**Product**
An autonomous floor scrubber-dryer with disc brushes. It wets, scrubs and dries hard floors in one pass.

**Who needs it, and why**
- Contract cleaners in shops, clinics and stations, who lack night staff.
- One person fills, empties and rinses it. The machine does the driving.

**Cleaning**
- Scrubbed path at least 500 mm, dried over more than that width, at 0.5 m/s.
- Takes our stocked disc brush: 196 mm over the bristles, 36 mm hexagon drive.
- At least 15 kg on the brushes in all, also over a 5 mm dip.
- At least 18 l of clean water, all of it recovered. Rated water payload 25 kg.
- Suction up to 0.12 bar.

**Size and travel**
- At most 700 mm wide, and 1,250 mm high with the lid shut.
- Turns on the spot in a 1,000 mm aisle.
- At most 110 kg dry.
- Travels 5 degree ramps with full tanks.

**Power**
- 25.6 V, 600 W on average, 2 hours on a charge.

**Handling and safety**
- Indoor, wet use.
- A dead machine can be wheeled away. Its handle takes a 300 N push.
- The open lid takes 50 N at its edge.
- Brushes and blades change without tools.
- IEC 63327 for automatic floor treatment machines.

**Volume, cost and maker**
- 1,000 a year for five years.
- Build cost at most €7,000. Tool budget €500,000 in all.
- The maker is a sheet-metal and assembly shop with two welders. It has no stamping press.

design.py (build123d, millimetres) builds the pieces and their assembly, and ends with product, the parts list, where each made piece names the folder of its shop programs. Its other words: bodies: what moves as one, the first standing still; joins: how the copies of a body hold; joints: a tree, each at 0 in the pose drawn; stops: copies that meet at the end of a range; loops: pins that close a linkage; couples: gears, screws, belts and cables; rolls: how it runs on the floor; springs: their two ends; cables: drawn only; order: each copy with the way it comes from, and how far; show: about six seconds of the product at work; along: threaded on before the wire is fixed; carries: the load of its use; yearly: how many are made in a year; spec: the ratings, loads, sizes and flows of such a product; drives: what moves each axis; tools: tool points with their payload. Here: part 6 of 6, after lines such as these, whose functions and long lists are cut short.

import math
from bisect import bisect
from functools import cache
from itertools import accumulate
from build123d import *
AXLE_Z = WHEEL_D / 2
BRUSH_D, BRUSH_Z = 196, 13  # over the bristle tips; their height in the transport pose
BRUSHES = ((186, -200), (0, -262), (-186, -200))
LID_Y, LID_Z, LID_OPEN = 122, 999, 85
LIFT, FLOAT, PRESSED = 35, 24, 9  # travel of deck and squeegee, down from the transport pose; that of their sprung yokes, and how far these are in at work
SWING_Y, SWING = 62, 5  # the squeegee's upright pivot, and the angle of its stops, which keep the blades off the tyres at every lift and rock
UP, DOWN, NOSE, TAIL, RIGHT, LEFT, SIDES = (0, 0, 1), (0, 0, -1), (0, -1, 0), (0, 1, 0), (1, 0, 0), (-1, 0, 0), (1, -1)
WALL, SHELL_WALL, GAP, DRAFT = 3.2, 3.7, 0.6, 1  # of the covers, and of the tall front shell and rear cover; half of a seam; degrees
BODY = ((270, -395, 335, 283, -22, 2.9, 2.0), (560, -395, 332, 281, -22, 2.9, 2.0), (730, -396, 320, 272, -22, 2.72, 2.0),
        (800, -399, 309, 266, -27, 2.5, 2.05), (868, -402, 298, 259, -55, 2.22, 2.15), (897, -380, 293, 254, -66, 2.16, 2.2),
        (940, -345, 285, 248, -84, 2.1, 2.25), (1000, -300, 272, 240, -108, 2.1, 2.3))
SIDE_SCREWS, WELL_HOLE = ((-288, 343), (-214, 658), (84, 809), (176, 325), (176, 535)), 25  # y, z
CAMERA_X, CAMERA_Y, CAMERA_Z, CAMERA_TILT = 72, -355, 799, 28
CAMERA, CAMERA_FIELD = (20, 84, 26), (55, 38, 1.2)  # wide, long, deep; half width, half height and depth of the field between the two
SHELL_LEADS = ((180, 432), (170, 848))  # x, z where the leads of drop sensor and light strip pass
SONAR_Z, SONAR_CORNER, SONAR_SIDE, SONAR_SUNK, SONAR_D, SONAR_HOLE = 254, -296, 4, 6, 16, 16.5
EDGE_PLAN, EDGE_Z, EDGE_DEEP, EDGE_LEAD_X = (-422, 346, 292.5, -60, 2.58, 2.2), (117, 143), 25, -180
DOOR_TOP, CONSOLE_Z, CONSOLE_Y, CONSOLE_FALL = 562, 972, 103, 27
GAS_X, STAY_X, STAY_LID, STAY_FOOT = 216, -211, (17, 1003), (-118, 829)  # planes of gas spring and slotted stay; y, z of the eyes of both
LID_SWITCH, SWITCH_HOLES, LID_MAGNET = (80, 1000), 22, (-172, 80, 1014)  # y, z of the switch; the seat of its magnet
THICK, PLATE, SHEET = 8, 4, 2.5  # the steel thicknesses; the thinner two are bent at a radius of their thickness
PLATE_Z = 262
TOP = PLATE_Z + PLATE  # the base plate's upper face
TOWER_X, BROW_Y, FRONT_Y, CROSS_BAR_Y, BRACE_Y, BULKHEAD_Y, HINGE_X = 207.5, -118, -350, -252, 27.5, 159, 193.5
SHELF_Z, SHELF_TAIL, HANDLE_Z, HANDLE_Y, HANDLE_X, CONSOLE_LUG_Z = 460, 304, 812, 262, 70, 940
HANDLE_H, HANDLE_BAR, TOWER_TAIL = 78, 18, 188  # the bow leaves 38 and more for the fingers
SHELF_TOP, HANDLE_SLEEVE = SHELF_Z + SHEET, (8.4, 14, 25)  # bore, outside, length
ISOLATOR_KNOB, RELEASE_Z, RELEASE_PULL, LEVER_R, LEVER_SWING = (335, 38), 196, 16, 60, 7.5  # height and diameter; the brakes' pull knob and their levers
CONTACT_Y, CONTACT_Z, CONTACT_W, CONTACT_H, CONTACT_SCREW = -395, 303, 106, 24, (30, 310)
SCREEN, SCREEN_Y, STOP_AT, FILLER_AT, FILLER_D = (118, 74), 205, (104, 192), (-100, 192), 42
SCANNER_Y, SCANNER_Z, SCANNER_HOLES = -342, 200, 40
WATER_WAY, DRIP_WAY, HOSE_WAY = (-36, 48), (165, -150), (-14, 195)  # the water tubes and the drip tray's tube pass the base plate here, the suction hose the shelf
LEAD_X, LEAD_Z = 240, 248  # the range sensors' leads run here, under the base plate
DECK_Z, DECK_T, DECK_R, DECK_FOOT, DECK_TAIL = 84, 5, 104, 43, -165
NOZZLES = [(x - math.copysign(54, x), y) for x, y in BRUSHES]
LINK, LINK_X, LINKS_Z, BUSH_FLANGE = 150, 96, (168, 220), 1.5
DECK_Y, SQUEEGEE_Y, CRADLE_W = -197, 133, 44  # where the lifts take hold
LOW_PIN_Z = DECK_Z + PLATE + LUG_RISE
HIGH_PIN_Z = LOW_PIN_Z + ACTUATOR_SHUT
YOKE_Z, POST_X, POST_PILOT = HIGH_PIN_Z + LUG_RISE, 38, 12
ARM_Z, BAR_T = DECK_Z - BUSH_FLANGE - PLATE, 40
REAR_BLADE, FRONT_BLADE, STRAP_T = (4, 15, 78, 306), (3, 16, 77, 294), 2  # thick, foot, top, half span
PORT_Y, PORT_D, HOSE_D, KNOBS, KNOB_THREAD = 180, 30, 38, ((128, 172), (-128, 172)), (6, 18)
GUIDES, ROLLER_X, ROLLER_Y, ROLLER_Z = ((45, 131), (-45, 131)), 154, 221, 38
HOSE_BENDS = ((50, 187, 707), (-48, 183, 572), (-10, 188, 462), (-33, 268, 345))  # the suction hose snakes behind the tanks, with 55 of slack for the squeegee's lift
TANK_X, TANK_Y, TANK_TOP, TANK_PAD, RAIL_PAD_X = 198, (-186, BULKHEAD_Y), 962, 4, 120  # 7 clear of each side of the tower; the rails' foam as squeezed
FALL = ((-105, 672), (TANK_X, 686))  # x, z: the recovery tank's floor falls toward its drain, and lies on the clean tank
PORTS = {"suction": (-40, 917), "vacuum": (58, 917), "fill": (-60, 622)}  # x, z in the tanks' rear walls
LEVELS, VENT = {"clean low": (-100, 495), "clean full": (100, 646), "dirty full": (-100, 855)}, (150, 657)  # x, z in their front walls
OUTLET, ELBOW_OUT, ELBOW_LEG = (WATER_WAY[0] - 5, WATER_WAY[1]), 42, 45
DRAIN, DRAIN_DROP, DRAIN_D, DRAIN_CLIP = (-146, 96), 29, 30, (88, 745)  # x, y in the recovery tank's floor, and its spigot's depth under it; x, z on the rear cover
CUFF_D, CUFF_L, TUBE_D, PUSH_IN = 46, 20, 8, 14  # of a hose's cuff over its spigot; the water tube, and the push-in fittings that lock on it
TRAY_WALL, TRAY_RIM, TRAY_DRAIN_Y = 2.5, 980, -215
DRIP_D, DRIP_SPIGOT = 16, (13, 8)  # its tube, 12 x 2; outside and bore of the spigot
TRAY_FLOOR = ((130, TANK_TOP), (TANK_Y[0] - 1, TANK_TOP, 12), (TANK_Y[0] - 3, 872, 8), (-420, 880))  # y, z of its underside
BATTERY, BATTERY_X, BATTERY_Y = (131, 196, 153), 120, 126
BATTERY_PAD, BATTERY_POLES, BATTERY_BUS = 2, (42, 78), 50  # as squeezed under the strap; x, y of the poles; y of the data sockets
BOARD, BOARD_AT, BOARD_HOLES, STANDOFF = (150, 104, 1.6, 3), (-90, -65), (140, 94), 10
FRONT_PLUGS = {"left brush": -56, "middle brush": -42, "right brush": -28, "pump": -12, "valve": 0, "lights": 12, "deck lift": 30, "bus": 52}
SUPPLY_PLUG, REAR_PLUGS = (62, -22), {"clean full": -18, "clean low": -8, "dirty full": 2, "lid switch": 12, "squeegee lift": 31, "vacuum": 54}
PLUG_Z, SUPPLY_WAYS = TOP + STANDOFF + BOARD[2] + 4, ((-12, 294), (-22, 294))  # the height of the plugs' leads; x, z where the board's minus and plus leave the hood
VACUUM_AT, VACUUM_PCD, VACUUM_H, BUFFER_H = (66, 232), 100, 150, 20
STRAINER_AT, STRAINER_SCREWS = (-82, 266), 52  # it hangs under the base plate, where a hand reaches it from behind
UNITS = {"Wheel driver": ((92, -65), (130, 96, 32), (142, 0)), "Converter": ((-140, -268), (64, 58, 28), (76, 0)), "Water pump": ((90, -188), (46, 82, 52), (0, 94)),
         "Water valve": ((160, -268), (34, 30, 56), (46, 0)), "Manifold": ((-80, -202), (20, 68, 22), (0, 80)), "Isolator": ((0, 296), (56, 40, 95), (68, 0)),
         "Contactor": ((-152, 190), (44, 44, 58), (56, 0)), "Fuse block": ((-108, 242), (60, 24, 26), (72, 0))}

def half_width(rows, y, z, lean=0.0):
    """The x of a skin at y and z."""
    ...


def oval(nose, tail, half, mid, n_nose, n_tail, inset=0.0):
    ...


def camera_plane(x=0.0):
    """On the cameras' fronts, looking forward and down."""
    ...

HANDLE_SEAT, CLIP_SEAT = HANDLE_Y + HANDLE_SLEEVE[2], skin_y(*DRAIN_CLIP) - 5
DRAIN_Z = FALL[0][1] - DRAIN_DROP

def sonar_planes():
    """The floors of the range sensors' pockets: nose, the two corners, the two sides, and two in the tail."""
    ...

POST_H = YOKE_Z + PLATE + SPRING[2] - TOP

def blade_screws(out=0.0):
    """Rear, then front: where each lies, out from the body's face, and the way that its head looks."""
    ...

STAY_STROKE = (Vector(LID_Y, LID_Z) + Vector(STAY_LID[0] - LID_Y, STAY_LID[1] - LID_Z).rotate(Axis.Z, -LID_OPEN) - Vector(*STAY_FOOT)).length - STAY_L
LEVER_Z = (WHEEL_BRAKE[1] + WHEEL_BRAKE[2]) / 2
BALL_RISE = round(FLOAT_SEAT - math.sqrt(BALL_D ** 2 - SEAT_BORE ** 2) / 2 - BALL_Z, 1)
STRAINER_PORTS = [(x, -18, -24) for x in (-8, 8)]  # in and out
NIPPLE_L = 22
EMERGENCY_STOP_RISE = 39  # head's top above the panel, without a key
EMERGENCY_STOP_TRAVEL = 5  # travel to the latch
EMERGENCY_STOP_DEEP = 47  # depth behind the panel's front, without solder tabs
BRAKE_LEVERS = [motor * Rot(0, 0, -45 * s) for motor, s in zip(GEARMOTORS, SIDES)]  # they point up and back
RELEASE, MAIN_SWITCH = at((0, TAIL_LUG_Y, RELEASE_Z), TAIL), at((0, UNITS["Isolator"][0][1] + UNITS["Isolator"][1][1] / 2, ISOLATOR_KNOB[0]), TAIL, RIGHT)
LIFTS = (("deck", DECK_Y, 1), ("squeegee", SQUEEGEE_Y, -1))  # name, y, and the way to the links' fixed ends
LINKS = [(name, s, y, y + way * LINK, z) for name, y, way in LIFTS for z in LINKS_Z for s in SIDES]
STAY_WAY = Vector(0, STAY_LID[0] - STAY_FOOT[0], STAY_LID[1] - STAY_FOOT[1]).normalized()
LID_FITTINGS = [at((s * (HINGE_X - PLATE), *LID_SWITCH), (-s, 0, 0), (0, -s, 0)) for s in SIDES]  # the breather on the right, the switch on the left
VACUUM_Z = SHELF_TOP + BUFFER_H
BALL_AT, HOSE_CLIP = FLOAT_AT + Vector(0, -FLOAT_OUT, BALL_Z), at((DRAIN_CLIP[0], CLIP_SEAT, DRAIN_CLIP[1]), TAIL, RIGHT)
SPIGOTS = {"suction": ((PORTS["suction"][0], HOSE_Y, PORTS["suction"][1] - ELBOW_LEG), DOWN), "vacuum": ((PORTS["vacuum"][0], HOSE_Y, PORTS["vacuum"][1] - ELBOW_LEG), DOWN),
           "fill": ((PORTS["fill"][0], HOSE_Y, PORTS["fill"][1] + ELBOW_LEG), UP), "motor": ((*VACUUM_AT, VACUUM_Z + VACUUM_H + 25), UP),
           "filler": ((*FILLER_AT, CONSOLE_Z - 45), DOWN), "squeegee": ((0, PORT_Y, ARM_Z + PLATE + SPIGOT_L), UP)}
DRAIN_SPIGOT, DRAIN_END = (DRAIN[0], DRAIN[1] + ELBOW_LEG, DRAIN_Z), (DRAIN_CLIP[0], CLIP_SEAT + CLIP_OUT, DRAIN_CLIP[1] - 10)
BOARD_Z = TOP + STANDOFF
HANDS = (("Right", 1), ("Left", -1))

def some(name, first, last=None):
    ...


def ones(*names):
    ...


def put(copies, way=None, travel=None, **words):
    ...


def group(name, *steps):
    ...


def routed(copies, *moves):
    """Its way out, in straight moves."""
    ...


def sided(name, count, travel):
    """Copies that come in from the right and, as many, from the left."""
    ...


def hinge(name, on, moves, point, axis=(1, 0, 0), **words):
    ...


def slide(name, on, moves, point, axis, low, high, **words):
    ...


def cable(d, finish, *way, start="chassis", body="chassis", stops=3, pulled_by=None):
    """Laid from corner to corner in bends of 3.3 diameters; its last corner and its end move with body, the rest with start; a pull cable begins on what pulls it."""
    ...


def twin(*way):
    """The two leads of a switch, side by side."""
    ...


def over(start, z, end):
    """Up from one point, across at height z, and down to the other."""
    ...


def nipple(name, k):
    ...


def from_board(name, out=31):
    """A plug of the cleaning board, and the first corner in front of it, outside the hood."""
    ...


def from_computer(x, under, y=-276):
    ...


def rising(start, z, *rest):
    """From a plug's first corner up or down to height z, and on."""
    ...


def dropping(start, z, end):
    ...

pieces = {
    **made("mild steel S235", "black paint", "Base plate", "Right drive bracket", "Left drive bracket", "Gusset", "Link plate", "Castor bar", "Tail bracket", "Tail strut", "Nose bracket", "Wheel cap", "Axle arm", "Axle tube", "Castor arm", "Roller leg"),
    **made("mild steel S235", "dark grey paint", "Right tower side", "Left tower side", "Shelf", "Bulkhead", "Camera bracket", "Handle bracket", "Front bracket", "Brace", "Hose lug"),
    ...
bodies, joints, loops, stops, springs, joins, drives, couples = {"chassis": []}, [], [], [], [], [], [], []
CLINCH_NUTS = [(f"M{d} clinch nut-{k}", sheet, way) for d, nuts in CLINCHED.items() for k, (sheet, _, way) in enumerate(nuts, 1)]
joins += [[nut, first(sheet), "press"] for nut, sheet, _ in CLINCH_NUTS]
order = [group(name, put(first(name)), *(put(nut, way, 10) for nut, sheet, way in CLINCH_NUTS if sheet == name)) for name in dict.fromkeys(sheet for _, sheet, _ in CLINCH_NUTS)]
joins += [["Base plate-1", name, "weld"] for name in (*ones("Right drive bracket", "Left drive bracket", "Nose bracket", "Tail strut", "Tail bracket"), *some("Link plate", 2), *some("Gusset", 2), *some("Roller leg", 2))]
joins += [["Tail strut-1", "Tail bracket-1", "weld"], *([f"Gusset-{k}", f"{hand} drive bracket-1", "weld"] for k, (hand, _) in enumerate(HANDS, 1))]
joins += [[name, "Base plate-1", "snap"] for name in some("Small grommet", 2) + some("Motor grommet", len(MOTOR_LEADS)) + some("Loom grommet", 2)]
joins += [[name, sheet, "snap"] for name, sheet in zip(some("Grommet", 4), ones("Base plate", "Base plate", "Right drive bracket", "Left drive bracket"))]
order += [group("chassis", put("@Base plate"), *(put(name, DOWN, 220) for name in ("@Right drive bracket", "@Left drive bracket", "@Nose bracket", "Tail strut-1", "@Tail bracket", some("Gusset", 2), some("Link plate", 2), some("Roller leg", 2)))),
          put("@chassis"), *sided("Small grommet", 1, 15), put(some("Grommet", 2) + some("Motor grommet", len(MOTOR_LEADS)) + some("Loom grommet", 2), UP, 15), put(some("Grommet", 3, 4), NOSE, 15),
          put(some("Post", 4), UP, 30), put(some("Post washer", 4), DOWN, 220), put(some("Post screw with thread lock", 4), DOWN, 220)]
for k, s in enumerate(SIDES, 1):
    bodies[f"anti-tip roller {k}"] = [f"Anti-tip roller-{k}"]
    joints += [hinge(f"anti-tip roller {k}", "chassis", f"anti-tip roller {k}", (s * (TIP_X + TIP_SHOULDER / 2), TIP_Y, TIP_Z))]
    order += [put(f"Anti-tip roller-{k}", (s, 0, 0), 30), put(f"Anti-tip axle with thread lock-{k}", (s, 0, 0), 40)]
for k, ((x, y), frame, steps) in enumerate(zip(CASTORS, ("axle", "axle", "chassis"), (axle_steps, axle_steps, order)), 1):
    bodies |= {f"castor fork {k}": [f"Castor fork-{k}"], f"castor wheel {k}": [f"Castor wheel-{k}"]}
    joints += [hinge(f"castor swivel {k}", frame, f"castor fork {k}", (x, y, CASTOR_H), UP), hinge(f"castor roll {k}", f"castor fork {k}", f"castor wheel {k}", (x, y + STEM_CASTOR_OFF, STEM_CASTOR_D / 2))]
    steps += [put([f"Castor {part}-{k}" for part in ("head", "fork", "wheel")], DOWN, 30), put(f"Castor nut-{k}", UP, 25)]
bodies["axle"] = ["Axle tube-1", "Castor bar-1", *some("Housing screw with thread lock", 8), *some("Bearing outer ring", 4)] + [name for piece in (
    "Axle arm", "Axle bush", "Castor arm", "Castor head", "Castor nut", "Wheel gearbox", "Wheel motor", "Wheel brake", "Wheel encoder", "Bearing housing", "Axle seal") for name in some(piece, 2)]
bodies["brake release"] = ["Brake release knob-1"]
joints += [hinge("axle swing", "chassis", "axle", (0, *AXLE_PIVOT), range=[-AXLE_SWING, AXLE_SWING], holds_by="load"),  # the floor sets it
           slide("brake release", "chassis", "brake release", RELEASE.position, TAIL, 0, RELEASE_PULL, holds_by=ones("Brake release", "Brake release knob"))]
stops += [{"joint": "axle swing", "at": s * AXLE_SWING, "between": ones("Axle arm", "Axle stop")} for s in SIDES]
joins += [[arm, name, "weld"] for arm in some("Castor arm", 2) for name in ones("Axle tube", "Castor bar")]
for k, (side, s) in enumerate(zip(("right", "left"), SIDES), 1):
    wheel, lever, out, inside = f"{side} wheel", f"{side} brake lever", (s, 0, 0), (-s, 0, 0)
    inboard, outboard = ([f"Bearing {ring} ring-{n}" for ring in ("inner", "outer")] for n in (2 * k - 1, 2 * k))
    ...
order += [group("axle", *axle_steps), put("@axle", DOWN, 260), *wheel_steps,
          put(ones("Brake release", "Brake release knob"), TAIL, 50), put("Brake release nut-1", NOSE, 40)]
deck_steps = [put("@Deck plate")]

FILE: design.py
for k, (name, p) in enumerate(zip(("right brush", "middle brush", "left brush"), BRUSHES), 1):
    own = lambda *names: [f"{n}-{k}" for n in names]
    bodies[name] = own("Brush", "Brush keeper", "Brush shaft", "Brush key", "Coupling", "Magnet", "Coupling screw with thread lock")
    joints += [hinge(name, "deck", name, (*p, DECK_Z), UP)]
    drives += [{"joint": name, "by": own("Brush gearmotor", "Brush shaft"), "rated": 4, "peak": 8, "speed": 1200}]
    joins += [[*own("Brush keeper", "Magnet"), "magnet"]]  # the brush weighs 4 N, and pulls off by hand
    deck_steps += [put(own("Brush gearmotor", "Brush shaft"), UP, 180), put(own("Brush key"), path=[[8, 0, 0], [0, 0, -40]]), *(put(n, DOWN, 40) for n in own("Coupling", "Magnet", "Coupling screw with thread lock"))]
bodies["deck"] = ones("Deck plate", "Deck cover", "Guard bar", "Deck cradle") + [nut for nut, sheet, _ in CLINCH_NUTS if sheet == "Deck plate"] + [name for piece, count in (
    ("Guard screw", 2), ("Deck cover screw", 6), ("Brush gearmotor", 3), ("Gearmotor screw with thread lock", 12), ("Nozzle", 3), ("Nozzle nut", 3), ("Cradle screw", 4), ("Cradle nut", 4)) for name in some(piece, count)]
bodies["squeegee"] = ["Squeegee cradle-1", *some("Swing bush", 2, 3), *some("Swing pivot", 3), *some("Swing nut", 3)]
bodies["squeegee arm"] = ones("Swing arm", "Suction spigot", "Swing bush", "Squeegee body", "Rear blade", "Front blade", "Rear strap", "Front strap") + [
    "Hose cuff-6", *some("Blade screw", 12), *some("Squeegee knob", 2), *some("Roller pivot", 2), *some("Roller nut", 2)]
bodies |= {f"roller {k}": [f"Squeegee roller-{k}"] for k in (1, 2)}
joints += [hinge("squeegee swing", "squeegee", "squeegee arm", (0, SWING_Y, ARM_Z), UP, range=[-SWING, SWING], holds_by="load"),  # the floor's drag trails it
           *(hinge(f"roller {k}", "squeegee arm", f"roller {k}", (s * (ROLLER_X + 6), ROLLER_Y, ROLLER_Z)) for k, s in enumerate(SIDES, 1))]
stops += [{"joint": "squeegee swing", "at": s * SWING, "between": ["Swing arm-1", "Swing bush-2"]} for s in SIDES]
joins += [["Suction spigot-1", "Swing arm-1", "weld"], ["Swing bush-1", "Swing arm-1", "press"]]
order += [group("deck cradle", put("Deck cradle-1"), put(some("Lug", 2), UP, 150)),
          group("deck cover", put("Deck cover-1"), put("Guard bar-1", NOSE, 60), put(some("Guard screw", 2), TAIL, 280)),
          group("deck", *deck_steps, put(some("Gearmotor screw with thread lock", 12), DOWN, 40), put(some("Nozzle", 3), UP, 170), put(some("Nozzle nut", 3), DOWN, 40),
                put("@deck cradle", UP, 160), put(some("Cradle screw", 4), UP, 160), put(some("Cradle nut", 4), DOWN, 40), put("@deck cover", UP, 200), put(some("Deck cover screw", 6), UP, 160)),
          put("@deck", DOWN, 260),
          group("squeegee cradle", put("Squeegee cradle-1"), put(some("Lug", 5, 6), UP, 150)),
          group("swing arm", put("Swing arm-1"), put("Suction spigot-1", UP, 20), put("Swing bush-1", UP, 20), put(some("Swing bush", 2, 3), UP, 20), put("Hose cuff-6", UP, 30),
                *sided("Squeegee roller", 1, 30), *sided("Roller pivot", 1, 30), put("Roller nut-1", LEFT, 20), put("Roller nut-2", RIGHT, 20)),
          group("blades", put("Squeegee body-1"), put("Rear blade-1", TAIL, 90), put("Rear strap-1", TAIL, 90), put("Front blade-1", NOSE, 60), put("Front strap-1", NOSE, 60), *(put(f"Blade screw-{k}", way, 30) for k, (_, way) in enumerate(blade_screws(), 1))),
          group("squeegee", put("@squeegee cradle"), put("@swing arm", DOWN, 50), put(some("Swing pivot", 3), DOWN, 70), put(some("Swing nut", 3), UP, 150), put("@blades", DOWN, 70), put(some("Squeegee knob", 2), UP, 170)),
          put("@squeegee", DOWN, 260)]

for k, (lift, s, moving, fixed, z) in enumerate(LINKS, 1):
    name = f"{lift} link {(k - 1) % 4 + 1}"
    bushes = some("Link bush", 2 * k - 1, 2 * k)
    bodies[name] = [f"Link-{k}", *bushes]
    bodies[lift] += [f"Link pivot-{2 * k}", f"Link nut-{2 * k}"]
    joints += [hinge(name, "chassis", name, (s * LINK_X, fixed, z))]
    if k % 4 == 1:
        joints += [hinge(f"{lift} level", name, lift, (s * LINK_X, moving, z))]
    else:
        loops += [{"between": [name, lift], "at": [s * LINK_X, moving, z], "axis": [1, 0, 0]}]
    joins += [[bush, f"Link-{k}", "press"] for bush in bushes]
    order += [group(name, put(f"Link-{k}"), put(bushes, (-s, 0, 0), 15)), put(f"@{name}", (s, 0, 0), 20), put(some("Link pivot", 2 * k - 1, 2 * k), (s, 0, 0), 22), put(some("Link nut", 2 * k - 1, 2 * k), (-s, 0, 0), 14)]

for k, (lift, y, _) in enumerate(LIFTS, 1):
    pair, coils = lambda name: some(name, 2 * k - 1, 2 * k), some(("Spring", "Squeegee spring")[k - 1], 2)
    low_lugs, high_lugs = some("Lug", 4 * k - 3, 4 * k - 2), some("Lug", 4 * k - 1, 4 * k)
    (low_pin, high_pin), (low_clip, high_clip) = pair("Actuator pin"), pair("Actuator clip")
    bodies[lift] += [*low_lugs, low_pin, low_clip]
    bodies |= {f"{lift} yoke": [f"Yoke-{k}", *high_lugs, *pair("Yoke bush"), high_pin, high_clip], f"{lift} actuator": [f"Actuator-{k}"], f"{lift} rod": [f"Actuator rod-{k}"]}
    joints += [slide(f"{lift} float", "chassis", f"{lift} yoke", (0, y, YOKE_Z), UP, 0, FLOAT, after={f"{lift} lift": -BRUSH_Z}), hinge(f"{lift} actuator", f"{lift} yoke", f"{lift} actuator", (0, y, HIGH_PIN_Z)),
               slide(f"{lift} lift", f"{lift} actuator", f"{lift} rod", (0, y, LOW_PIN_Z), UP, -LIFT, 0, after={f"{lift} float": 0})]
    loops += [{"between": [f"{lift} rod", lift], "at": [0, y, LOW_PIN_Z], "axis": [1, 0, 0]}]
    drives += [{"joint": f"{lift} lift", "by": [f"Actuator-{k}", f"Actuator rod-{k}"], "rated": 750, "peak": 900, "speed": 15, "brake": True}]
    stops += [{"joint": f"{lift} float", "at": travel, "between": [f"Yoke bush-{2 * k}", f"{stop}-{2 * k}"]} for travel, stop in ((0, "Post"), (FLOAT, "Spring cap"))]
    springs += [{"copy": name, "from": [f"{lift} yoke", [x, y, YOKE_Z + PLATE]], "to": ["chassis", [x, y, TOP + POST_H]]} for name, x in zip(coils, (POST_X, -POST_X))]
    joins += [[name, f"{lift.title()} cradle-1", "weld"] for name in low_lugs] + [[name, f"Yoke-{k}", "weld"] for name in high_lugs] + [[name, f"Yoke-{k}", "press"] for name in pair("Yoke bush")]
    joins += [[low_clip, low_pin, "snap"], [high_clip, high_pin, "snap"]]
    order += [group(f"{lift} yoke", put(f"Yoke-{k}"), put(high_lugs, DOWN, 20), put(pair("Yoke bush"), DOWN, 50), put([f"Actuator-{k}", f"Actuator rod-{k}"], DOWN, 40), put(high_pin, LEFT, 50), put(high_clip, DOWN, 12)),
              put(f"@{lift} yoke", UP, 280), put(low_pin, path=[[-62, 0, 0], [0, math.copysign(260, y), 0]]), put(low_clip, UP, 14), put(coils, UP, 70), put(pair("Spring cap"), UP, 40), put(pair("Spring cap screw with thread lock"), UP, 30)]

TOWER = ones("Right tower side", "Left tower side")
joins += [[side, name, "weld"] for side in TOWER for name in ones("Shelf", "Bulkhead", "Brace", "Camera bracket")] + [["Bulkhead-1", name, "weld"] for name in ones("Shelf", "Handle bracket")] + [["Brace-1", "Shelf-1", "weld"], ["Hose lug-1", "Left tower side-1", "weld"]]
joins += [["Clean water tank-1", "Shelf-1", "rests"], ["Recovery tank-1", "Clean water tank-1", "rests"], ["Drip tray-1", "Recovery tank-1", "rests"], ["Drain outlet-1", "Recovery tank-1", "weld"], *([name, "Clean water tank-1", "weld"] for name in some("Tank nipple", 2))]
joins += [[name, "Clean water tank-1", "snap"] for name in ("Port seal-3", *some("Level seal", 2))] + [[name, "Recovery tank-1", "snap"] for name in (*some("Port seal", 2), "Level seal-3", "Tank gasket-1")]
joins += [[f"{fitting}-{k}", f"{seal}-{k}", "press"] for fitting, seal in (("Tank elbow", "Port seal"), ("Level switch", "Level seal")) for k in (1, 2, 3)]
joins += [["Debris basket-1", "Port seal-1", "press"], ["Float cage-1", "Port seal-2", "press"], ["Air filter-1", "Float cage-1", "press"], ["Tank cover-1", "Tank gasket-1", "press"]]
joins += [[cuff, spigot, "press"] for cuff, spigot in zip(some("Hose cuff", 6), some("Tank elbow", 3) + ones("Vacuum motor", "Filler neck", "Suction spigot"))]
joins += [["Drain cuff-1", "Drain outlet-1", "press"], ["Drain plug-1", "Drain clip-1", "clamp"], ["Silencer-1", "Vacuum motor-1", "press"]]
joins += [[clamp, cuff, "clamp"] for clamp, cuff in zip(some("Hose clamp", 3), ("Drain cuff-1", "Hose cuff-3", "Hose cuff-5"))]
joins += [["Docking sensor-1", "Bumper-1", "glue"], ["Safety edge-1", "Bumper-1", "glue"], ["Touch screen-1", "Console-1", "glue"], *([seal, "Electronics hood-1", "glue"] for seal in ones("Front hood seal", "Rear hood seal"))]
joins += [[f"{hand} {name}-1", cover, "glue"] for hand, _ in HANDS for name, cover in (("light strip", "Front shell-1"), ("drop sensor", f"{hand} cheek cap-1"))]
joins += [[f"Battery pad-{k}", f"Battery strap-{k}", "glue"] for k in (1, 2)] + [[f"Tank pad-{k}", f"Tank rail-{(k + 1) // 2}", "glue"] for k in (1, 2, 3, 4)] + [[name, "Shelf-1", "snap"] for name in ones("Hose grommet", "Edge strip")]
joins += [["Stay clip-1", "Gas spring pin-1", "snap"], ["Stay clip-2", "Stay pin-1", "snap"]]
bodies |= {"lid": ones("Lid", "Lid magnet", "Lid magnet screw", "Gas spring pin", "Stay pin") + some("Stay clip", 2), "stay": ["Lid stay-1"], "gas tube": ["Gas spring tube-1"], "gas rod": ["Gas spring rod-1"],
           "stop button": ["Emergency stop button head-1"], "vacuum fan": ["Vacuum fan-1"], "float ball": ["Float ball-1"], "main switch": ["Isolator knob-1"]}
joints += [hinge("vacuum fan", "chassis", "vacuum fan", (*VACUUM_AT, VACUUM_Z + 100), UP), slide("float ball", "chassis", "float ball", BALL_AT, UP, 0, BALL_RISE, holds_by="load"),
           hinge("main switch", "chassis", "main switch", MAIN_SWITCH.position, TAIL, range=[0, 90], holds_by=ones("Isolator", "Isolator knob"))]
drives += [{"joint": "vacuum fan", "by": ones("Vacuum motor", "Vacuum fan"), "rated": 0.1, "peak": 0.25, "speed": 90000}]
joints += [hinge("lid", "chassis", "lid", (0, LID_Y, LID_Z), LEFT, range=[0, LID_OPEN], holds_by=ones("Gas spring tube", "Gas spring rod")), hinge("stay", "lid", "stay", (STAY_X, *STAY_LID)),
           hinge("gas spring swing", "chassis", "gas rod", (GAS_X, *STAY_FOOT)), slide("gas spring", "gas rod", "gas tube", (GAS_X, *STAY_FOOT), STAY_WAY, 0, STAY_STROKE),
           slide("stop button", "chassis", "stop button", (*STOP_AT, CONSOLE_Z + EMERGENCY_STOP_RISE), DOWN, 0, EMERGENCY_STOP_TRAVEL)]
loops += [{"between": ["gas tube", "lid"], "at": [GAS_X, *STAY_LID], "axis": [1, 0, 0]}, {"type": "slot", "between": ["stay", "chassis"], "at": [STAY_X, *STAY_FOOT], "axis": [1, 0, 0], "along": list(STAY_WAY)}]
stops += [{"joint": "lid", "at": LID_OPEN, "between": ones("Lid stay", "Stay bush")}]
fitted_sonar = lambda k: [put(f"{name}-{k}", sonar_planes()[k - 1].z_dir * s, 30) for name, s in (("Range sensor", 1), ("Range sensor nut", -1))]
by_manhole = lambda name, port, back, on: routed(name, (0, -back, 0), (-PORTS[port][0], -on, 0), (0, 0, 300))
by_side = lambda s: ((0, 0, -160), (s * 100, 0, 0))  # from under the lid, out where the side cover goes; the fitter works with the lid open
order += [
    routed("Laser scanner-1", (0, 0, -30), (0, -100, 0)), put(some("Scanner screw", 2), UP, 90), routed("Strainer-1", (0, 0, -10), (0, 120, 0)), put(some("Strainer screw with thread lock", 2), DOWN, 200),
    put(ones("Wheel driver", "Converter", "Water pump", "Water valve", "Manifold", "Isolator", "Isolator knob"), UP, 120), put(some("Unit screw with thread lock", 12), UP, 120),
    put(some("Standoff", 4), UP, 120), put("Cleaning board-1", UP, 120), put(some("Board screw", 4), UP, 120),
    group("hood", put("Electronics hood-1"), put("Front hood seal-1", NOSE, 10), put("Rear hood seal-1", TAIL, 10)), put("@hood", UP, 120), put(some("Hood screw", 4), UP, 120),
    group("tower", put("@Shelf"), put("Brace-1", DOWN, 30), put("@Right tower side", RIGHT, 30), put("@Left tower side", LEFT, 30), put("@Bulkhead", UP, 500), put("Camera bracket-1", NOSE, 100), put("@Handle bracket", TAIL, 200), put("@Hose lug", RIGHT, 20),
          put(ones("Hose grommet", "Edge strip"), UP, 15), routed(some("Vacuum buffer", 3), (0, 0, 36), (0, 220, 0)), put(some("Buffer screw with thread lock", 3), DOWN, 200),
          put(some("Depth camera", 2) + some("Camera window", 2), camera_plane().z_dir, 40), put(some("Camera screw", 4), -camera_plane().z_dir, 30)),
    put("@tower", UP, 200), put(some("Tower screw", 6), UP, 100),
    *(step for k in (1, 2) for step in (group(f"strap {k}", put(f"Battery strap-{k}"), put(f"Battery pad-{k}", DOWN, 170)), group(f"battery {k}", put(f"Battery-{k}"), put(f"@strap {k}", UP, 200)), put(f"@battery {k}", TAIL, 320))),
    put(some("Strap screw", 2), UP, 30),
    group("clean tank", put("Clean water tank-1"), put("Tank nipple-1", DOWN, 20), put(["Tank nipple-2", *some("Level seal", 2)], NOSE, 30), put(some("Level switch", 2), NOSE, 80)), put("@clean tank", UP, 650),
    group("recovery tank", put("Recovery tank-1"), put("Drain outlet-1", DOWN, 20), put("Drain cuff-1", TAIL, 30), put("Hose clamp-1", TAIL, 40)), put("@recovery tank", UP, 400),
    put("Hose anchor-1", TAIL, 60), put("Anchor screw-1", UP, 30),
    *(group(f"rail {k}", put(f"@Tank rail-{k}"), put(some("Tank pad", 2 * k - 1, 2 * k), TAIL, 10)) for k in (1, 2)), put("@rail 1", NOSE, 120), routed("@rail 2", (0, -6, 0), (0, 0, 280)), *sided("Rail screw", 2, 30),
    routed("Level seal-3", (0, -30, 0), (0, 0, 200)), routed("Level switch-3", (0, -75, 0), (0, 0, 200)), put(some("Port seal", 3), TAIL, 260), put(some("Tank elbow", 3), TAIL, 280),
    routed(some("Hose cuff", 2), (0, 0, -25), (0, 24, 0), (0, 0, 220)), *(routed(name, (0, 0, rise), (0, 220, 0)) for name, rise in (("Hose cuff-3", 25), ("Hose clamp-2", 36))),
    by_manhole("Debris basket-1", "suction", 40, 82),
    group("float shut-off", put(ones("Float cage", "Float ball")), put("Air filter-1", DOWN, 90)), by_manhole("@float shut-off", "vacuum", 40, 87),
    routed(ones("Contactor", "Fuse block"), (0, 0, 36), (0, 240, 0)), put(some("Unit screw with thread lock", 13, 16), UP, 85),
    routed(ones("Vacuum motor", "Vacuum fan"), (0, 0, 20), (0, 260, 0)), routed("Vacuum nut-1", (0, 0, 16), (0, 200, 0)), routed(some("Vacuum nut", 2, 3), (0, 0, 16), (25, 0, 0), (0, 200, 0)), routed("Silencer-1", (-20, 0, 0), (0, 120, 0)), routed("Hose cuff-4", (0, 0, 25), (0, 200, 0)),
    put("Gas spring nut-1", UP, 200), put("Gas spring spacer-1", RIGHT, 40), put(ones("Gas spring tube", "Gas spring rod"), RIGHT, 40), put("Gas spring pivot-1", RIGHT, 40),
    put("Stay nut-1", UP, 200), put("Stay bush-1", LEFT, 40), put("Lid stay-1", LEFT, 40), put("Stay pivot-1", LEFT, 40),
    *(step for k, (hand, s) in enumerate(HANDS) for step in (
        group(f"{hand.lower()} hinge", put(f"@{hand} hinge bracket"), put(("Breather-1", "Lid switch-1")[k], (-s, 0, 0), 20), put(some("Switch screw", 2 * k + 1, 2 * k + 2), (-s, 0, 0), 30)), put(f"@{hand.lower()} hinge", UP, 160))),
    *sided("Hinge screw", 2, 30),
    group("nose", put("Front shell-1"), put("Charging contact-1", NOSE, 30), put(some("Contact screw", 2), TAIL, 40), put("Front panel-1", NOSE, 120), put("@Front bracket", TAIL, 350), put(some("Panel screw", 4), TAIL, 40),
          put("Navigation computer-1", TAIL, 350), put(some("Computer screw", 2), TAIL, 60), put(ones("Right light strip", "Left light strip"), NOSE, 320),
          *(step for hand, _ in HANDS for step in (group(f"{hand.lower()} cheek", put(f"{hand} cheek cap-1"), put(f"{hand} drop sensor-1", TAIL, 60)), put(f"@{hand.lower()} cheek", NOSE, 80))), put(some("Cheek screw", 2), NOSE, 50)),
    put("@nose", NOSE, 420), put(some("Front bracket screw", 2), DOWN, 270), put(some("Brow screw", 2), NOSE, 290), put("Drip tray-1", UP, 200), put("Tank gasket-1", UP, 100), put("Tank cover-1", UP, 100),
    group("bumper", put("Bumper-1"), *fitted_sonar(1), *fitted_sonar(2), *fitted_sonar(3), put("Docking sensor-1", TAIL, 30), put("Safety edge-1", NOSE, 220)),
    put("@bumper", NOSE, 330), put(some("Bumper screw", 6), NOSE, 280),
    group("tail", put("Tail cover-1"), *fitted_sonar(6), *fitted_sonar(7)), put("@tail", TAIL, 160), put(some("Tail screw", 4), TAIL, 40),
    group("right arch", put("Right arch cover-1"), *fitted_sonar(4)), group("left arch", put("Left arch cover-1"), *fitted_sonar(5)),
    put("@right arch", RIGHT, 60), put("@left arch", LEFT, 60), *sided("Arch screw", 2, 40),
    group("rear", put("Rear cover-1"), put("Drain clip-1", TAIL, 30), put("Drain clip screw-1", TAIL, 70)), put("@rear", TAIL, 420), put(some("Rear cover screw", 2), TAIL, 80),
    put(some("Handle sleeve", 2), TAIL, 60), put("Handle-1", TAIL, 40), put(some("Handle screw", 2), TAIL, 100),
    group("console", put("Console-1"), put("Touch screen-1", UP, 40), put(ones("Emergency stop button body", "Emergency stop button head"), UP, 60),
          put("Emergency stop button nut-1", DOWN, 120), put("Emergency stop button contacts-1", DOWN, 100), put(ones("Filler neck", "Filler cap"), UP, 60), put("Filler nut-1", DOWN, 100), put("Hose cuff-5", DOWN, 100), put("Hose clamp-3", DOWN, 100)),
    put("@console", TAIL, 260), put(some("Console screw", 2), UP, 90),
    group("lid", put("Lid-1"), put("Lid magnet-1", DOWN, 120), put("Lid magnet screw-1", DOWN, 120)), put("@lid", UP, 300), *sided("Lid sleeve", 1, 30), *sided("Lid screw with thread lock", 1, 40),
    *(routed(name, (-s * 20, 0, 0), (0, 0, -90), (s * 30, 0, 0), *by_side(s)) for name, s in zip(ones("Gas spring pin", "Stay pin"), SIDES)),
    *(routed(f"Stay clip-{k}", (0, 16, -8), (0, 0, -82), *by_side(s)) for k, s in enumerate(SIDES, 1)),
    put("Right side cover-1", RIGHT, 110), put("Left side cover-1", LEFT, 110), *sided("Side cover screw", len(SIDE_SCREWS), 100),
    put("Battery door-1", TAIL, 220), put(some("Door screw", 2), TAIL, 60), put("Drain plug-1", TAIL, 60), *(put([f"Brush-{k}", f"Brush keeper-{k}"], DOWN, 80) for k in (1, 2, 3)),
]

# Supply: two 12.8 V 50 Ah batteries in series (25.6 V, 1.28 kWh). 150 mm of lead from their plus pole, the main switch with its 80 A breaker cuts everything; its knob stands out of the door.
#   Switched 25.6 V, 55 A, through the contactor: wheel driver (2 x 15 A, 30 A peak, with fuses of its own), and through a 30 A fuse the cleaning board (25 A).
#   Standing 25.6 V, 25 A, through the other 30 A fuse: charging contact and converter. 12 V 6 A, fused, from the converter: computer, and through it screen and sensors (5 V: cameras, drop and docking sensors).
# Wheel driver: each wheel's motor, spring brake, release switch and encoder, by one hybrid cable with two tails. It does not drive while a brake is released by hand.
# Cleaning board, varnished and in its closed hood: switches, each with a fuse in its plus lead, for three brushes (4.2 A each, 8 A fuses), vacuum motor (8.3 A, 15 A), pump, valve and lights (0.5 A at most, 1 A);
#   two current-limited bridges for the lift actuators (1.5 A, with their Hall encoders); inputs for three level switches and the lid switch. The screen sounds when the clean tank is full.
# Computer: CAN to board, wheel driver and the batteries' charge gauges, USB 3 to the cameras, Ethernet to the scanner, inputs for seven range sensors, two drop sensors and the docking sensor.
# Stop: the computer's safety relay reads the safety edge, the scanner's two field outputs and both NC contacts of the stop button. It feeds the contactor's 12 V coil (0.5 A) from the converter's rail,
#   through one of these contacts. The scanner's fields slow the machine to 0.1 m/s before anything that they see; from that speed it stops in 10 mm, within the edge's 14. Without power the brakes close and the valve shuts.
# Each line is one cable with all its cores, and the charging lead shares the converter's input terminals; the plugs on the cables are not drawn
BLACK, RED, GREY, YELLOW, TUBE, HOSE = "black rubber", "red rubber", "grey rubber", "yellow rubber", "#22303c plastic", "#3b3e42 plastic"
POLE_X, OUTER_X, POLE_Y, BUS_Y, POLE_TOP = BATTERY_X - BATTERY_POLES[0], BATTERY_X + BATTERY_POLES[0], BATTERY_Y + BATTERY_POLES[1], BATTERY_Y + BATTERY_BUS, TOP + BATTERY[2] + 13
POLE_Z, LOOM_Z, CREST_Z, RISER_Y, TUBE_Z, STOP_Z = POLE_TOP - 6, SHELF_Z - 30, 412, TANK_Y[0] - 41, PLATE_Z + STRAINER_PORTS[0][2], CONSOLE_Z + 8 - EMERGENCY_STOP_DEEP
GLAND_Z, SONAR_BACKS = HIGH_PIN_Z - 4, [p.offset(-12).origin - Vector(0, 0, SONAR_Z - LEAD_Z) for p in sonar_planes()]
SUPPLY = [(BOARD_AT[0] + SUPPLY_PLUG[0] + s * 3.6, BOARD_AT[1] + SUPPLY_PLUG[1], BOARD_Z + BOARD[2] + 24) for s in SIDES]  # minus and plus, on top of the mated plug
EYES = [(p * Pos(LEVER_R, 0, LEVER_Z)).position for p in BRAKE_LEVERS]
EDGE_LEAD_Y = next(y for y in range(-400, 0) if oval(*EDGE_PLAN, EDGE_DEEP).distance_to((EDGE_LEAD_X, y)) < 1)
STUDS, STRAINER = [Vector(nipple("Contactor", k)) for k in (0, 1)], [(STRAINER_AT[0] + x, STRAINER_AT[1] + y - 12, TUBE_Z) for x, y, _ in STRAINER_PORTS]
to_board = lambda k, riser, z: [(SUPPLY_WAYS[k][0], riser, z), *((SUPPLY_WAYS[k][0], y, SUPPLY_WAYS[k][1]) for y in (riser, -20)), (SUPPLY[k][0], -55, 322), (*SUPPLY[k][:2], 322), SUPPLY[k]]
hose = lambda start, z0, z1, end: cable(HOSE_D, HOSE, SPIGOTS[start][0], (*SPIGOTS[start][0][:2], z0), (*SPIGOTS[end][0][:2], z1), SPIGOTS[end][0])
level = lambda name, z, x: twin(*rising(from_board(name, 22), z, (x, RISER_Y, z), (x, RISER_Y, LEVELS[name][1] - 30), (LEVELS[name][0], RISER_Y, LEVELS[name][1]), (LEVELS[name][0], TANK_Y[0] - 16, LEVELS[name][1])))
cables = [
    # power: the batteries' link; plus through main switch and contactor to the wheel driver, and its minus
    cable(8, BLACK, (OUTER_X, POLE_Y + 9, POLE_Z), (OUTER_X, 238, POLE_Z), (120, 278, 446), (-120, 278, 446), (-OUTER_X, 238, POLE_Z), (-OUTER_X, POLE_Y + 9, POLE_Z)),
    cable(8, RED, (-POLE_X, POLE_Y + 9, POLE_Z), *over((-POLE_X, 262, 0), POLE_Z, nipple("Isolator", 0))[1:]),
    cable(8, RED, *over(nipple("Isolator", 1), 400, (-42, 259, 0))[:3], *over((-42, 259, 0), 562, STUDS[1])[1:]),
    cable(8, RED, *over(STUDS[0], 562, (-22, 256, 0))[:3], (-22, 256, 412), (34, 215, 400), (34, 62, 400), (34, 62, TOP + 24), nipple("Wheel driver", 1)),
    cable(8, BLACK, (POLE_X - 9, POLE_Y, POLE_Z), (42, POLE_Y, POLE_Z), (46, 85, POLE_Z - 8), (46, 85, TOP + 24), nipple("Wheel driver", 3)),
    # the two fused branches, each with its own minus
    *(cable(5, RED, stud + Vector(5.5, 7, -5), (*nipple("Fuse block", k)[:2], stud.Z - 5), nipple("Fuse block", k)) for stud, k in zip(STUDS, (2, 0))),
    cable(5, RED, *over(nipple("Fuse block", 3), 520, (-46, 241, 0))[:3], (-46, 241, LOOM_Z - 7), (-48.5, 44, LOOM_Z - 7), *to_board(1, 17, LOOM_Z - 12)),
    cable(5, BLACK, *over((POLE_X - 4, POLE_Y, POLE_TOP), 449, (44, 100, 0))[:3], (38, 60, LOOM_Z - 7), *to_board(0, 29, LOOM_Z - 18)),
    cable(5, RED, *over(nipple("Fuse block", 1), 542, (-36, 238, 0))[:3], (-36, 238, LOOM_Z + 2), (-48.5, 170, LOOM_Z + 2), (-48.5, -140, LOOM_Z + 2), (-166, -268, LOOM_Z + 2), (-166, -268, TOP + 28)),
    cable(5, BLACK, *over((POLE_X + 4, POLE_Y, POLE_TOP), 449, (52, 100, 0))[:3], (50, 50, LOOM_Z), (50, 0, LOOM_Z), (44, -40, LOOM_Z + 14), (-30, -190, LOOM_Z + 14), (-155, -268, LOOM_Z + 14), nipple("Converter", 0)),
    cable(8, BLACK, (-22, CONTACT_Y, CONTACT_Z - 7), (-22, -298, CONTACT_Z - 7), (-80, -298, CONTACT_Z - 12), (-108, -284, TOP + 20)),
    cable(5, BLACK, *over(nipple("Converter", 1), 345, (-14, -240, 345))[:3], *from_computer(-14, 25, -262)[::-1]),
    # CAN
    cable(4, GREY, *from_computer(14, 25, -232), (14, -232, 378), *rising(from_board("bus"), 378)[::-1]),
    cable(4, GREY, (BOARD_AT[0] + FRONT_PLUGS["bus"] + 5, *from_board("bus")[0][1:]), (-33, -145, PLUG_Z), (-33, -145, 312), (38, -145, 312), (38, -145, TOP + 16), nipple("Wheel driver", 4)),
    cable(3, GREY, *rising(from_computer(-26, 0, -258), LOOM_Z + 5, (28, -150, LOOM_Z + 5), (28, 60, LOOM_Z + 5), (30, 130, 440), (OUTER_X, BUS_Y, 442), (OUTER_X, BUS_Y, POLE_TOP))),
    cable(3, GREY, (POLE_X, BUS_Y, POLE_TOP), (POLE_X, BUS_Y, 442), (0, 160, 442), (-POLE_X, BUS_Y, 442), (-POLE_X, BUS_Y, POLE_TOP)),
    # the cleaning board's outputs and inputs
    *(cable(5, BLACK, *dropping(from_board(name), z, (*p, DECK_Z + 148)), body="deck") for name, p, z in zip(("right brush", "left brush"), BRUSHES[::2], (386, 346))),
    cable(5, BLACK, *rising(from_board("middle brush"), 356, (-110, -232, 356), (*BRUSHES[1], 356), (*BRUSHES[1], DECK_Z + 148)), body="deck"),
    cable(4, BLACK, *dropping(from_board("pump", 28), 403, (*UNITS["Water pump"][0], TOP + 52))),
    cable(4, BLACK, *dropping(from_board("valve"), 394, (UNITS["Water valve"][0][0], UNITS["Water valve"][0][1] + 11, TOP + 56))),
    cable(5, BLACK, *dropping(from_board("deck lift"), 340, (0, DECK_Y + 38, GLAND_Z)), body="deck actuator"),
    cable(5, BLACK, *rising(from_board("squeegee lift", 32), 340, (-4, 44, 340), (0, SQUEEGEE_Y - 38, 340), (0, SQUEEGEE_Y - 38, GLAND_Z)), body="squeegee actuator"),
    cable(6, BLACK, *rising(from_board("vacuum", 35), 392, (22, 80, 392), (22, 236, 416), (-9, 258, 424), (-9, 258, 520), (VACUUM_AT[0] - 37.8, VACUUM_AT[1] + 13.1, 520))),
    *level("clean full", 364, 122), *level("clean low", 350, -95), *level("dirty full", 400, -112),
    *twin(*rising(from_board("lid switch", 22), 380, (-150, RISER_Y, 380), (-150, RISER_Y, 810), (-192, -180, 850), (2.5 + PLATE - HINGE_X, LID_SWITCH[0], 940), (2.5 + PLATE - HINGE_X, LID_SWITCH[0], LID_SWITCH[1] - 8))),
    # screen, stop button and contactor coil
    cable(5, GREY, *rising(from_computer(-8, -25, -272), LOOM_Z - 2, (10, 60, LOOM_Z - 2), (12, 222, LOOM_Z), (-17, 237, LOOM_Z + 6), (-17, 237, 860), (-8, SCREEN_Y, 915), (-8, SCREEN_Y, CONSOLE_Z - 22))),
    cable(5, YELLOW, *rising(from_computer(8, -25, -272), LOOM_Z - 2, (17, 60, LOOM_Z - 2), (19, 228, LOOM_Z), (-9, 241, LOOM_Z + 6), (-9, 241, 840), (STOP_AT[0] + 5, 238, 870), (STOP_AT[0] + 5, 232, STOP_Z), (STOP_AT[0] + 5, STOP_AT[1] + 15, STOP_Z))),

    cable(4, YELLOW, (STOP_AT[0] - 5, STOP_AT[1] + 15, STOP_Z), (STOP_AT[0] - 5, 228, STOP_Z), (STOP_AT[0] - 5, 234, 885), (-9, 230, 850), (-9, 226, 500), (-60, 222, 500), (-100, 200, 500), (-130, 200, 500)),
    # scanner, nose range sensor, docking sensor and safety edge
    cable(5, GREY, *rising(from_computer(46, 0, -258), 236, (58, SCANNER_Y + 12, 228), (58, SCANNER_Y + 12, SCANNER_Z - 13), (29, SCANNER_Y + 12, SCANNER_Z - 13))),
    cable(3, GREY, *rising(from_computer(-40, 25), LEAD_Z, (-40, -330, LEAD_Z), (0, -350, LEAD_Z), SONAR_BACKS[0])),
    cable(3, GREY, *rising(from_computer(40, 25), LEAD_Z - 8, (40, -330, LEAD_Z - 8), (10, -350, LEAD_Z - 8), (10, -382, LEAD_Z - 8), (10, -382, 193), (10, -392, 193))),
    *twin(*rising(from_computer(-46, 0, -268), 228, (-60, -284, 228), (-150, -284, 228), (EDGE_LEAD_X, -310, 228), *((EDGE_LEAD_X, y, sum(EDGE_Z) / 2) for y in (-310, EDGE_LEAD_Y)))),
    # the brakes' release: its sheath pushes the right lever, its wire pulls the left
    cable(5, BLACK, (RELEASE * Pos(0, 0, -34)).position, (0, 270, RELEASE_Z), (74, 256, RELEASE_Z), (74, 150, RELEASE_Z), (74, EYES[0].Y, EYES[0].Z), EYES[0] + Vector(3, 0, 0), body="right brake lever", pulled_by="brake release"),
    cable(1.5, "steel", *EYES, start="right brake lever", body="left brake lever", stops=1),
    # water: outlet, strainer, pump, valve, manifold, and over crests of one height to the three jets; the clean tank's vent
    cable(TUBE_D, TUBE, (*OUTLET, SHELF_TOP - NIPPLE_L), (*OUTLET, TUBE_Z), (-72, 100, TUBE_Z), (-72, 175, TUBE_Z), (STRAINER[0][0], 205, TUBE_Z), STRAINER[0]),
    cable(TUBE_D, TUBE, STRAINER[1], (STRAINER[1][0], 205, TUBE_Z), (-60, 175, TUBE_Z), (-60, 100, TUBE_Z), *over((OUTLET[0] + 10, OUTLET[1], TUBE_Z), 364, nipple("Water pump", 0))),
    cable(TUBE_D, TUBE, *over(nipple("Water pump", 1), 368, nipple("Water valve", 0))), cable(TUBE_D, TUBE, *over(nipple("Water valve", 1), 396, nipple("Manifold", 1))),
    *(cable(TUBE_D, TUBE, *over(nipple("Manifold", k), CREST_Z, (*p, DECK_Z + 20)), body="deck") for k, p in zip((3, 2, 0), NOZZLES)),
    cable(TUBE_D, TUBE, (VENT[0], TANK_Y[0] - NIPPLE_L, VENT[1]), (VENT[0], TANK_Y[0] - 50, VENT[1]), (VENT[0], TANK_Y[0] - 50, 800), (192, -185, 848), (LID_FITTINGS[0] * Pos(0, -62, 12)).position, (LID_FITTINGS[0] * Pos(0, -20, 12)).position),
    # the drip tray's tube ends over the floor, ahead of the squeegee
    cable(DRIP_D, TUBE, (0, TRAY_DRAIN_Y, TRAY_FLOOR[2][1] - CUFF_L), (0, TRAY_DRAIN_Y, 800), (0, -240, 640), (DRIP_WAY[0], -240, 530), (DRIP_WAY[0], -240, 465), (*DRIP_WAY, 380), (*DRIP_WAY, 230), (128, -105, 165), (128, -105, 110)),
    # air: squeegee to recovery tank, tank to vacuum motor; then the filling hose
    cable(HOSE_D, HOSE, SPIGOTS["suction"][0], (*SPIGOTS["suction"][0][:2], 818), *HOSE_BENDS, (0, PORT_Y, 217), SPIGOTS["squeegee"][0], body="squeegee arm", stops=1),
    hose("vacuum", 815, 715, "motor"), hose("fill", 715, 820, "filler"),
    # The drain hose hangs in a loop outside the door, with its screw cap in a clip. It is lifted above the water to open it; let down, it reaches the floor
    cable(DRAIN_D, HOSE, DRAIN_SPIGOT, (DRAIN[0], 322, DRAIN_Z), (-130, 352, 400), (DRAIN_END[0], 352, 400), (*DRAIN_END[:2], 690), DRAIN_END),
]
for k, s in enumerate(SIDES):
    plug, corner, side, rear = nipple("Wheel driver", 2 - 2 * k), SONAR_BACKS[1 + k], SONAR_BACKS[3 + k], SONAR_BACKS[5 + k]
    usb, lean = camera_plane(s * CAMERA_X).from_local_coords((0, 1.5 - CAMERA[1] / 2, -20)), camera_plane().y_dir
    drop, light = ((s * x, -next(v for v in range(400, 0, -1) if half_width(BODY, -v, z, 1.5 * DRAFT) > x), z) for x, z in SHELL_LEADS)
    cables += [cable(7, BLACK, plug, (plug[0], 27, plug[2]), (plug[0], 27, 228), (s * 82, 0, 176), (s * 82, 0, AXLE_Z + 36), body="axle"),
               *(cable(3, finish, *over((s * x, -8, AXLE_Z + 35), z, end), start="axle", body="axle") for finish, x, z, end in ((BLACK, 78, 148, (s * 58, 0, AXLE_Z + 28)), (GREY, 84, 158, (s * 26, 0, AXLE_Z + 22)))),
               cable(4, GREY, *rising(from_computer(s * 36, -25), 430, (s * CAMERA_X, -276, 600), usb - lean * ((-276 - usb.Y) / -lean.Y), usb)),
               cable(3, GREY, *rising(from_computer(s * 60, -25, -281), drop[2], (drop[0], -281, drop[2]), drop)),
               cable(3, BLACK, *rising(from_board("lights", 24 + 4 * k), 422, (light[0], -284, 422), (light[0], -284, light[2]), light)),
               cable(3, GREY, *rising(from_computer(s * 66, 25), LEAD_Z - 4, (s * 160, -276, LEAD_Z - 4), corner - sonar_planes()[1 + k].z_dir * 15, corner)),
               cable(3, GREY, *rising(from_computer(s * 53, 25), LEAD_Z - 8, (s * 150, -262, LEAD_Z - 8), (s * (LEAD_X + 2), -245, LEAD_Z), (s * (LEAD_X + 2), SONAR_SIDE, LEAD_Z), side)),
               cable(3, GREY, *rising(from_computer(s * 61, 0, -264), LEAD_Z - 13, (s * 150, -256, LEAD_Z - 13), (s * (LEAD_X - 2), -240, LEAD_Z), (s * (LEAD_X - 2), 150, LEAD_Z), (s * 170, 255, LEAD_Z), rear - sonar_planes()[5 + k].z_dir * 15, rear))]
lifts = lambda deck, squeegee, pressed: {"deck lift": deck - pressed, "deck float": pressed, "squeegee lift": squeegee - pressed, "squeegee float": pressed}
scrubbing = lambda k: {"roll": 600 * k, "right brush": -1440 * k, "middle brush": 1440 * k, "left brush": 1440 * k, "vacuum fan": -3600 * k, "squeegee swing": (1 - SWING) * (-1) ** k}
product = {
    "name": "Autonomous floor scrubber-dryer robot", "yearly": 1000, "pieces": pieces, "bodies": bodies, "joins": joins, "joints": joints, "loops": loops, "stops": stops, "springs": springs, "drives": drives, "couples": couples, "cables": cables, "order": order,
    # Its weight lies 47 behind the axle's pivot, and 357 high dry, 450 with both tanks full. Dry, the front castors carry 410 N, the drive wheels 450 and the tail castor 110; scrubbing, 220, 340 and 130.
    # On a 6 degree ramp, either way and with any water, all five wheels stay down (38 kg on each front castor at most), and the drive wheels need a friction of 0.24.
    # The controller brakes with 0.8 m/s2 at most. Over 1.1 to 1.3, in an emergency stop, the chassis nods 5.5 degrees onto its anti-tip rollers; the axle stays down, and its brakes keep 300 N or more on the floor.
    "rolls": {"along": list(NOSE), "wheels": [["right wheel", "Tyre-1"], ["left wheel", "Tyre-2"], *([f"castor roll {k}", f"Castor wheel-{k}"] for k in (1, 2, 3))]},
    "tools": [{"on": "Clean water tank-1", "at": [0, sum(TANK_Y) / 2, (SHELF_TOP + FALL[0][1]) / 2], "payload_kg": 25}],
    "carries": [{"on": ["Shelf-1"], "newtons": 550}],  # both tanks full
    "spec": {"grams": 90000, "volts": 25.6, "watts": 600, "run_hours": 2, "use": "indoor, wet",
             "loads": [{"in": "Recovery tank-1", "bar": 0.12}, {"joint": "lid", "newtons": 50}, {"on": "Handle-1", "newtons": 300, "way": list(NOSE), "at": [0, HANDLE_SEAT + HANDLE_H - HANDLE_BAR / 2, HANDLE_Z]}]},  # the tank's load is a vacuum
    "show": [{"move": lifts(-BRUSH_Z, -REAR_BLADE[1], 0), "seconds": 1},
             {"move": {**lifts(-BRUSH_Z, -REAR_BLADE[1], PRESSED), **scrubbing(1)}, "seconds": 1.5, "steady": True},
             {"move": {**lifts(-BRUSH_Z, -REAR_BLADE[1], PRESSED), **scrubbing(2)}, "seconds": 1.5, "steady": True},
             {"move": {**lifts(0, 0, 0), "squeegee swing": 0}, "seconds": 1}, {"move": {**lifts(0, 0, 0), "lid": LID_OPEN}, "seconds": 1.2}],
}
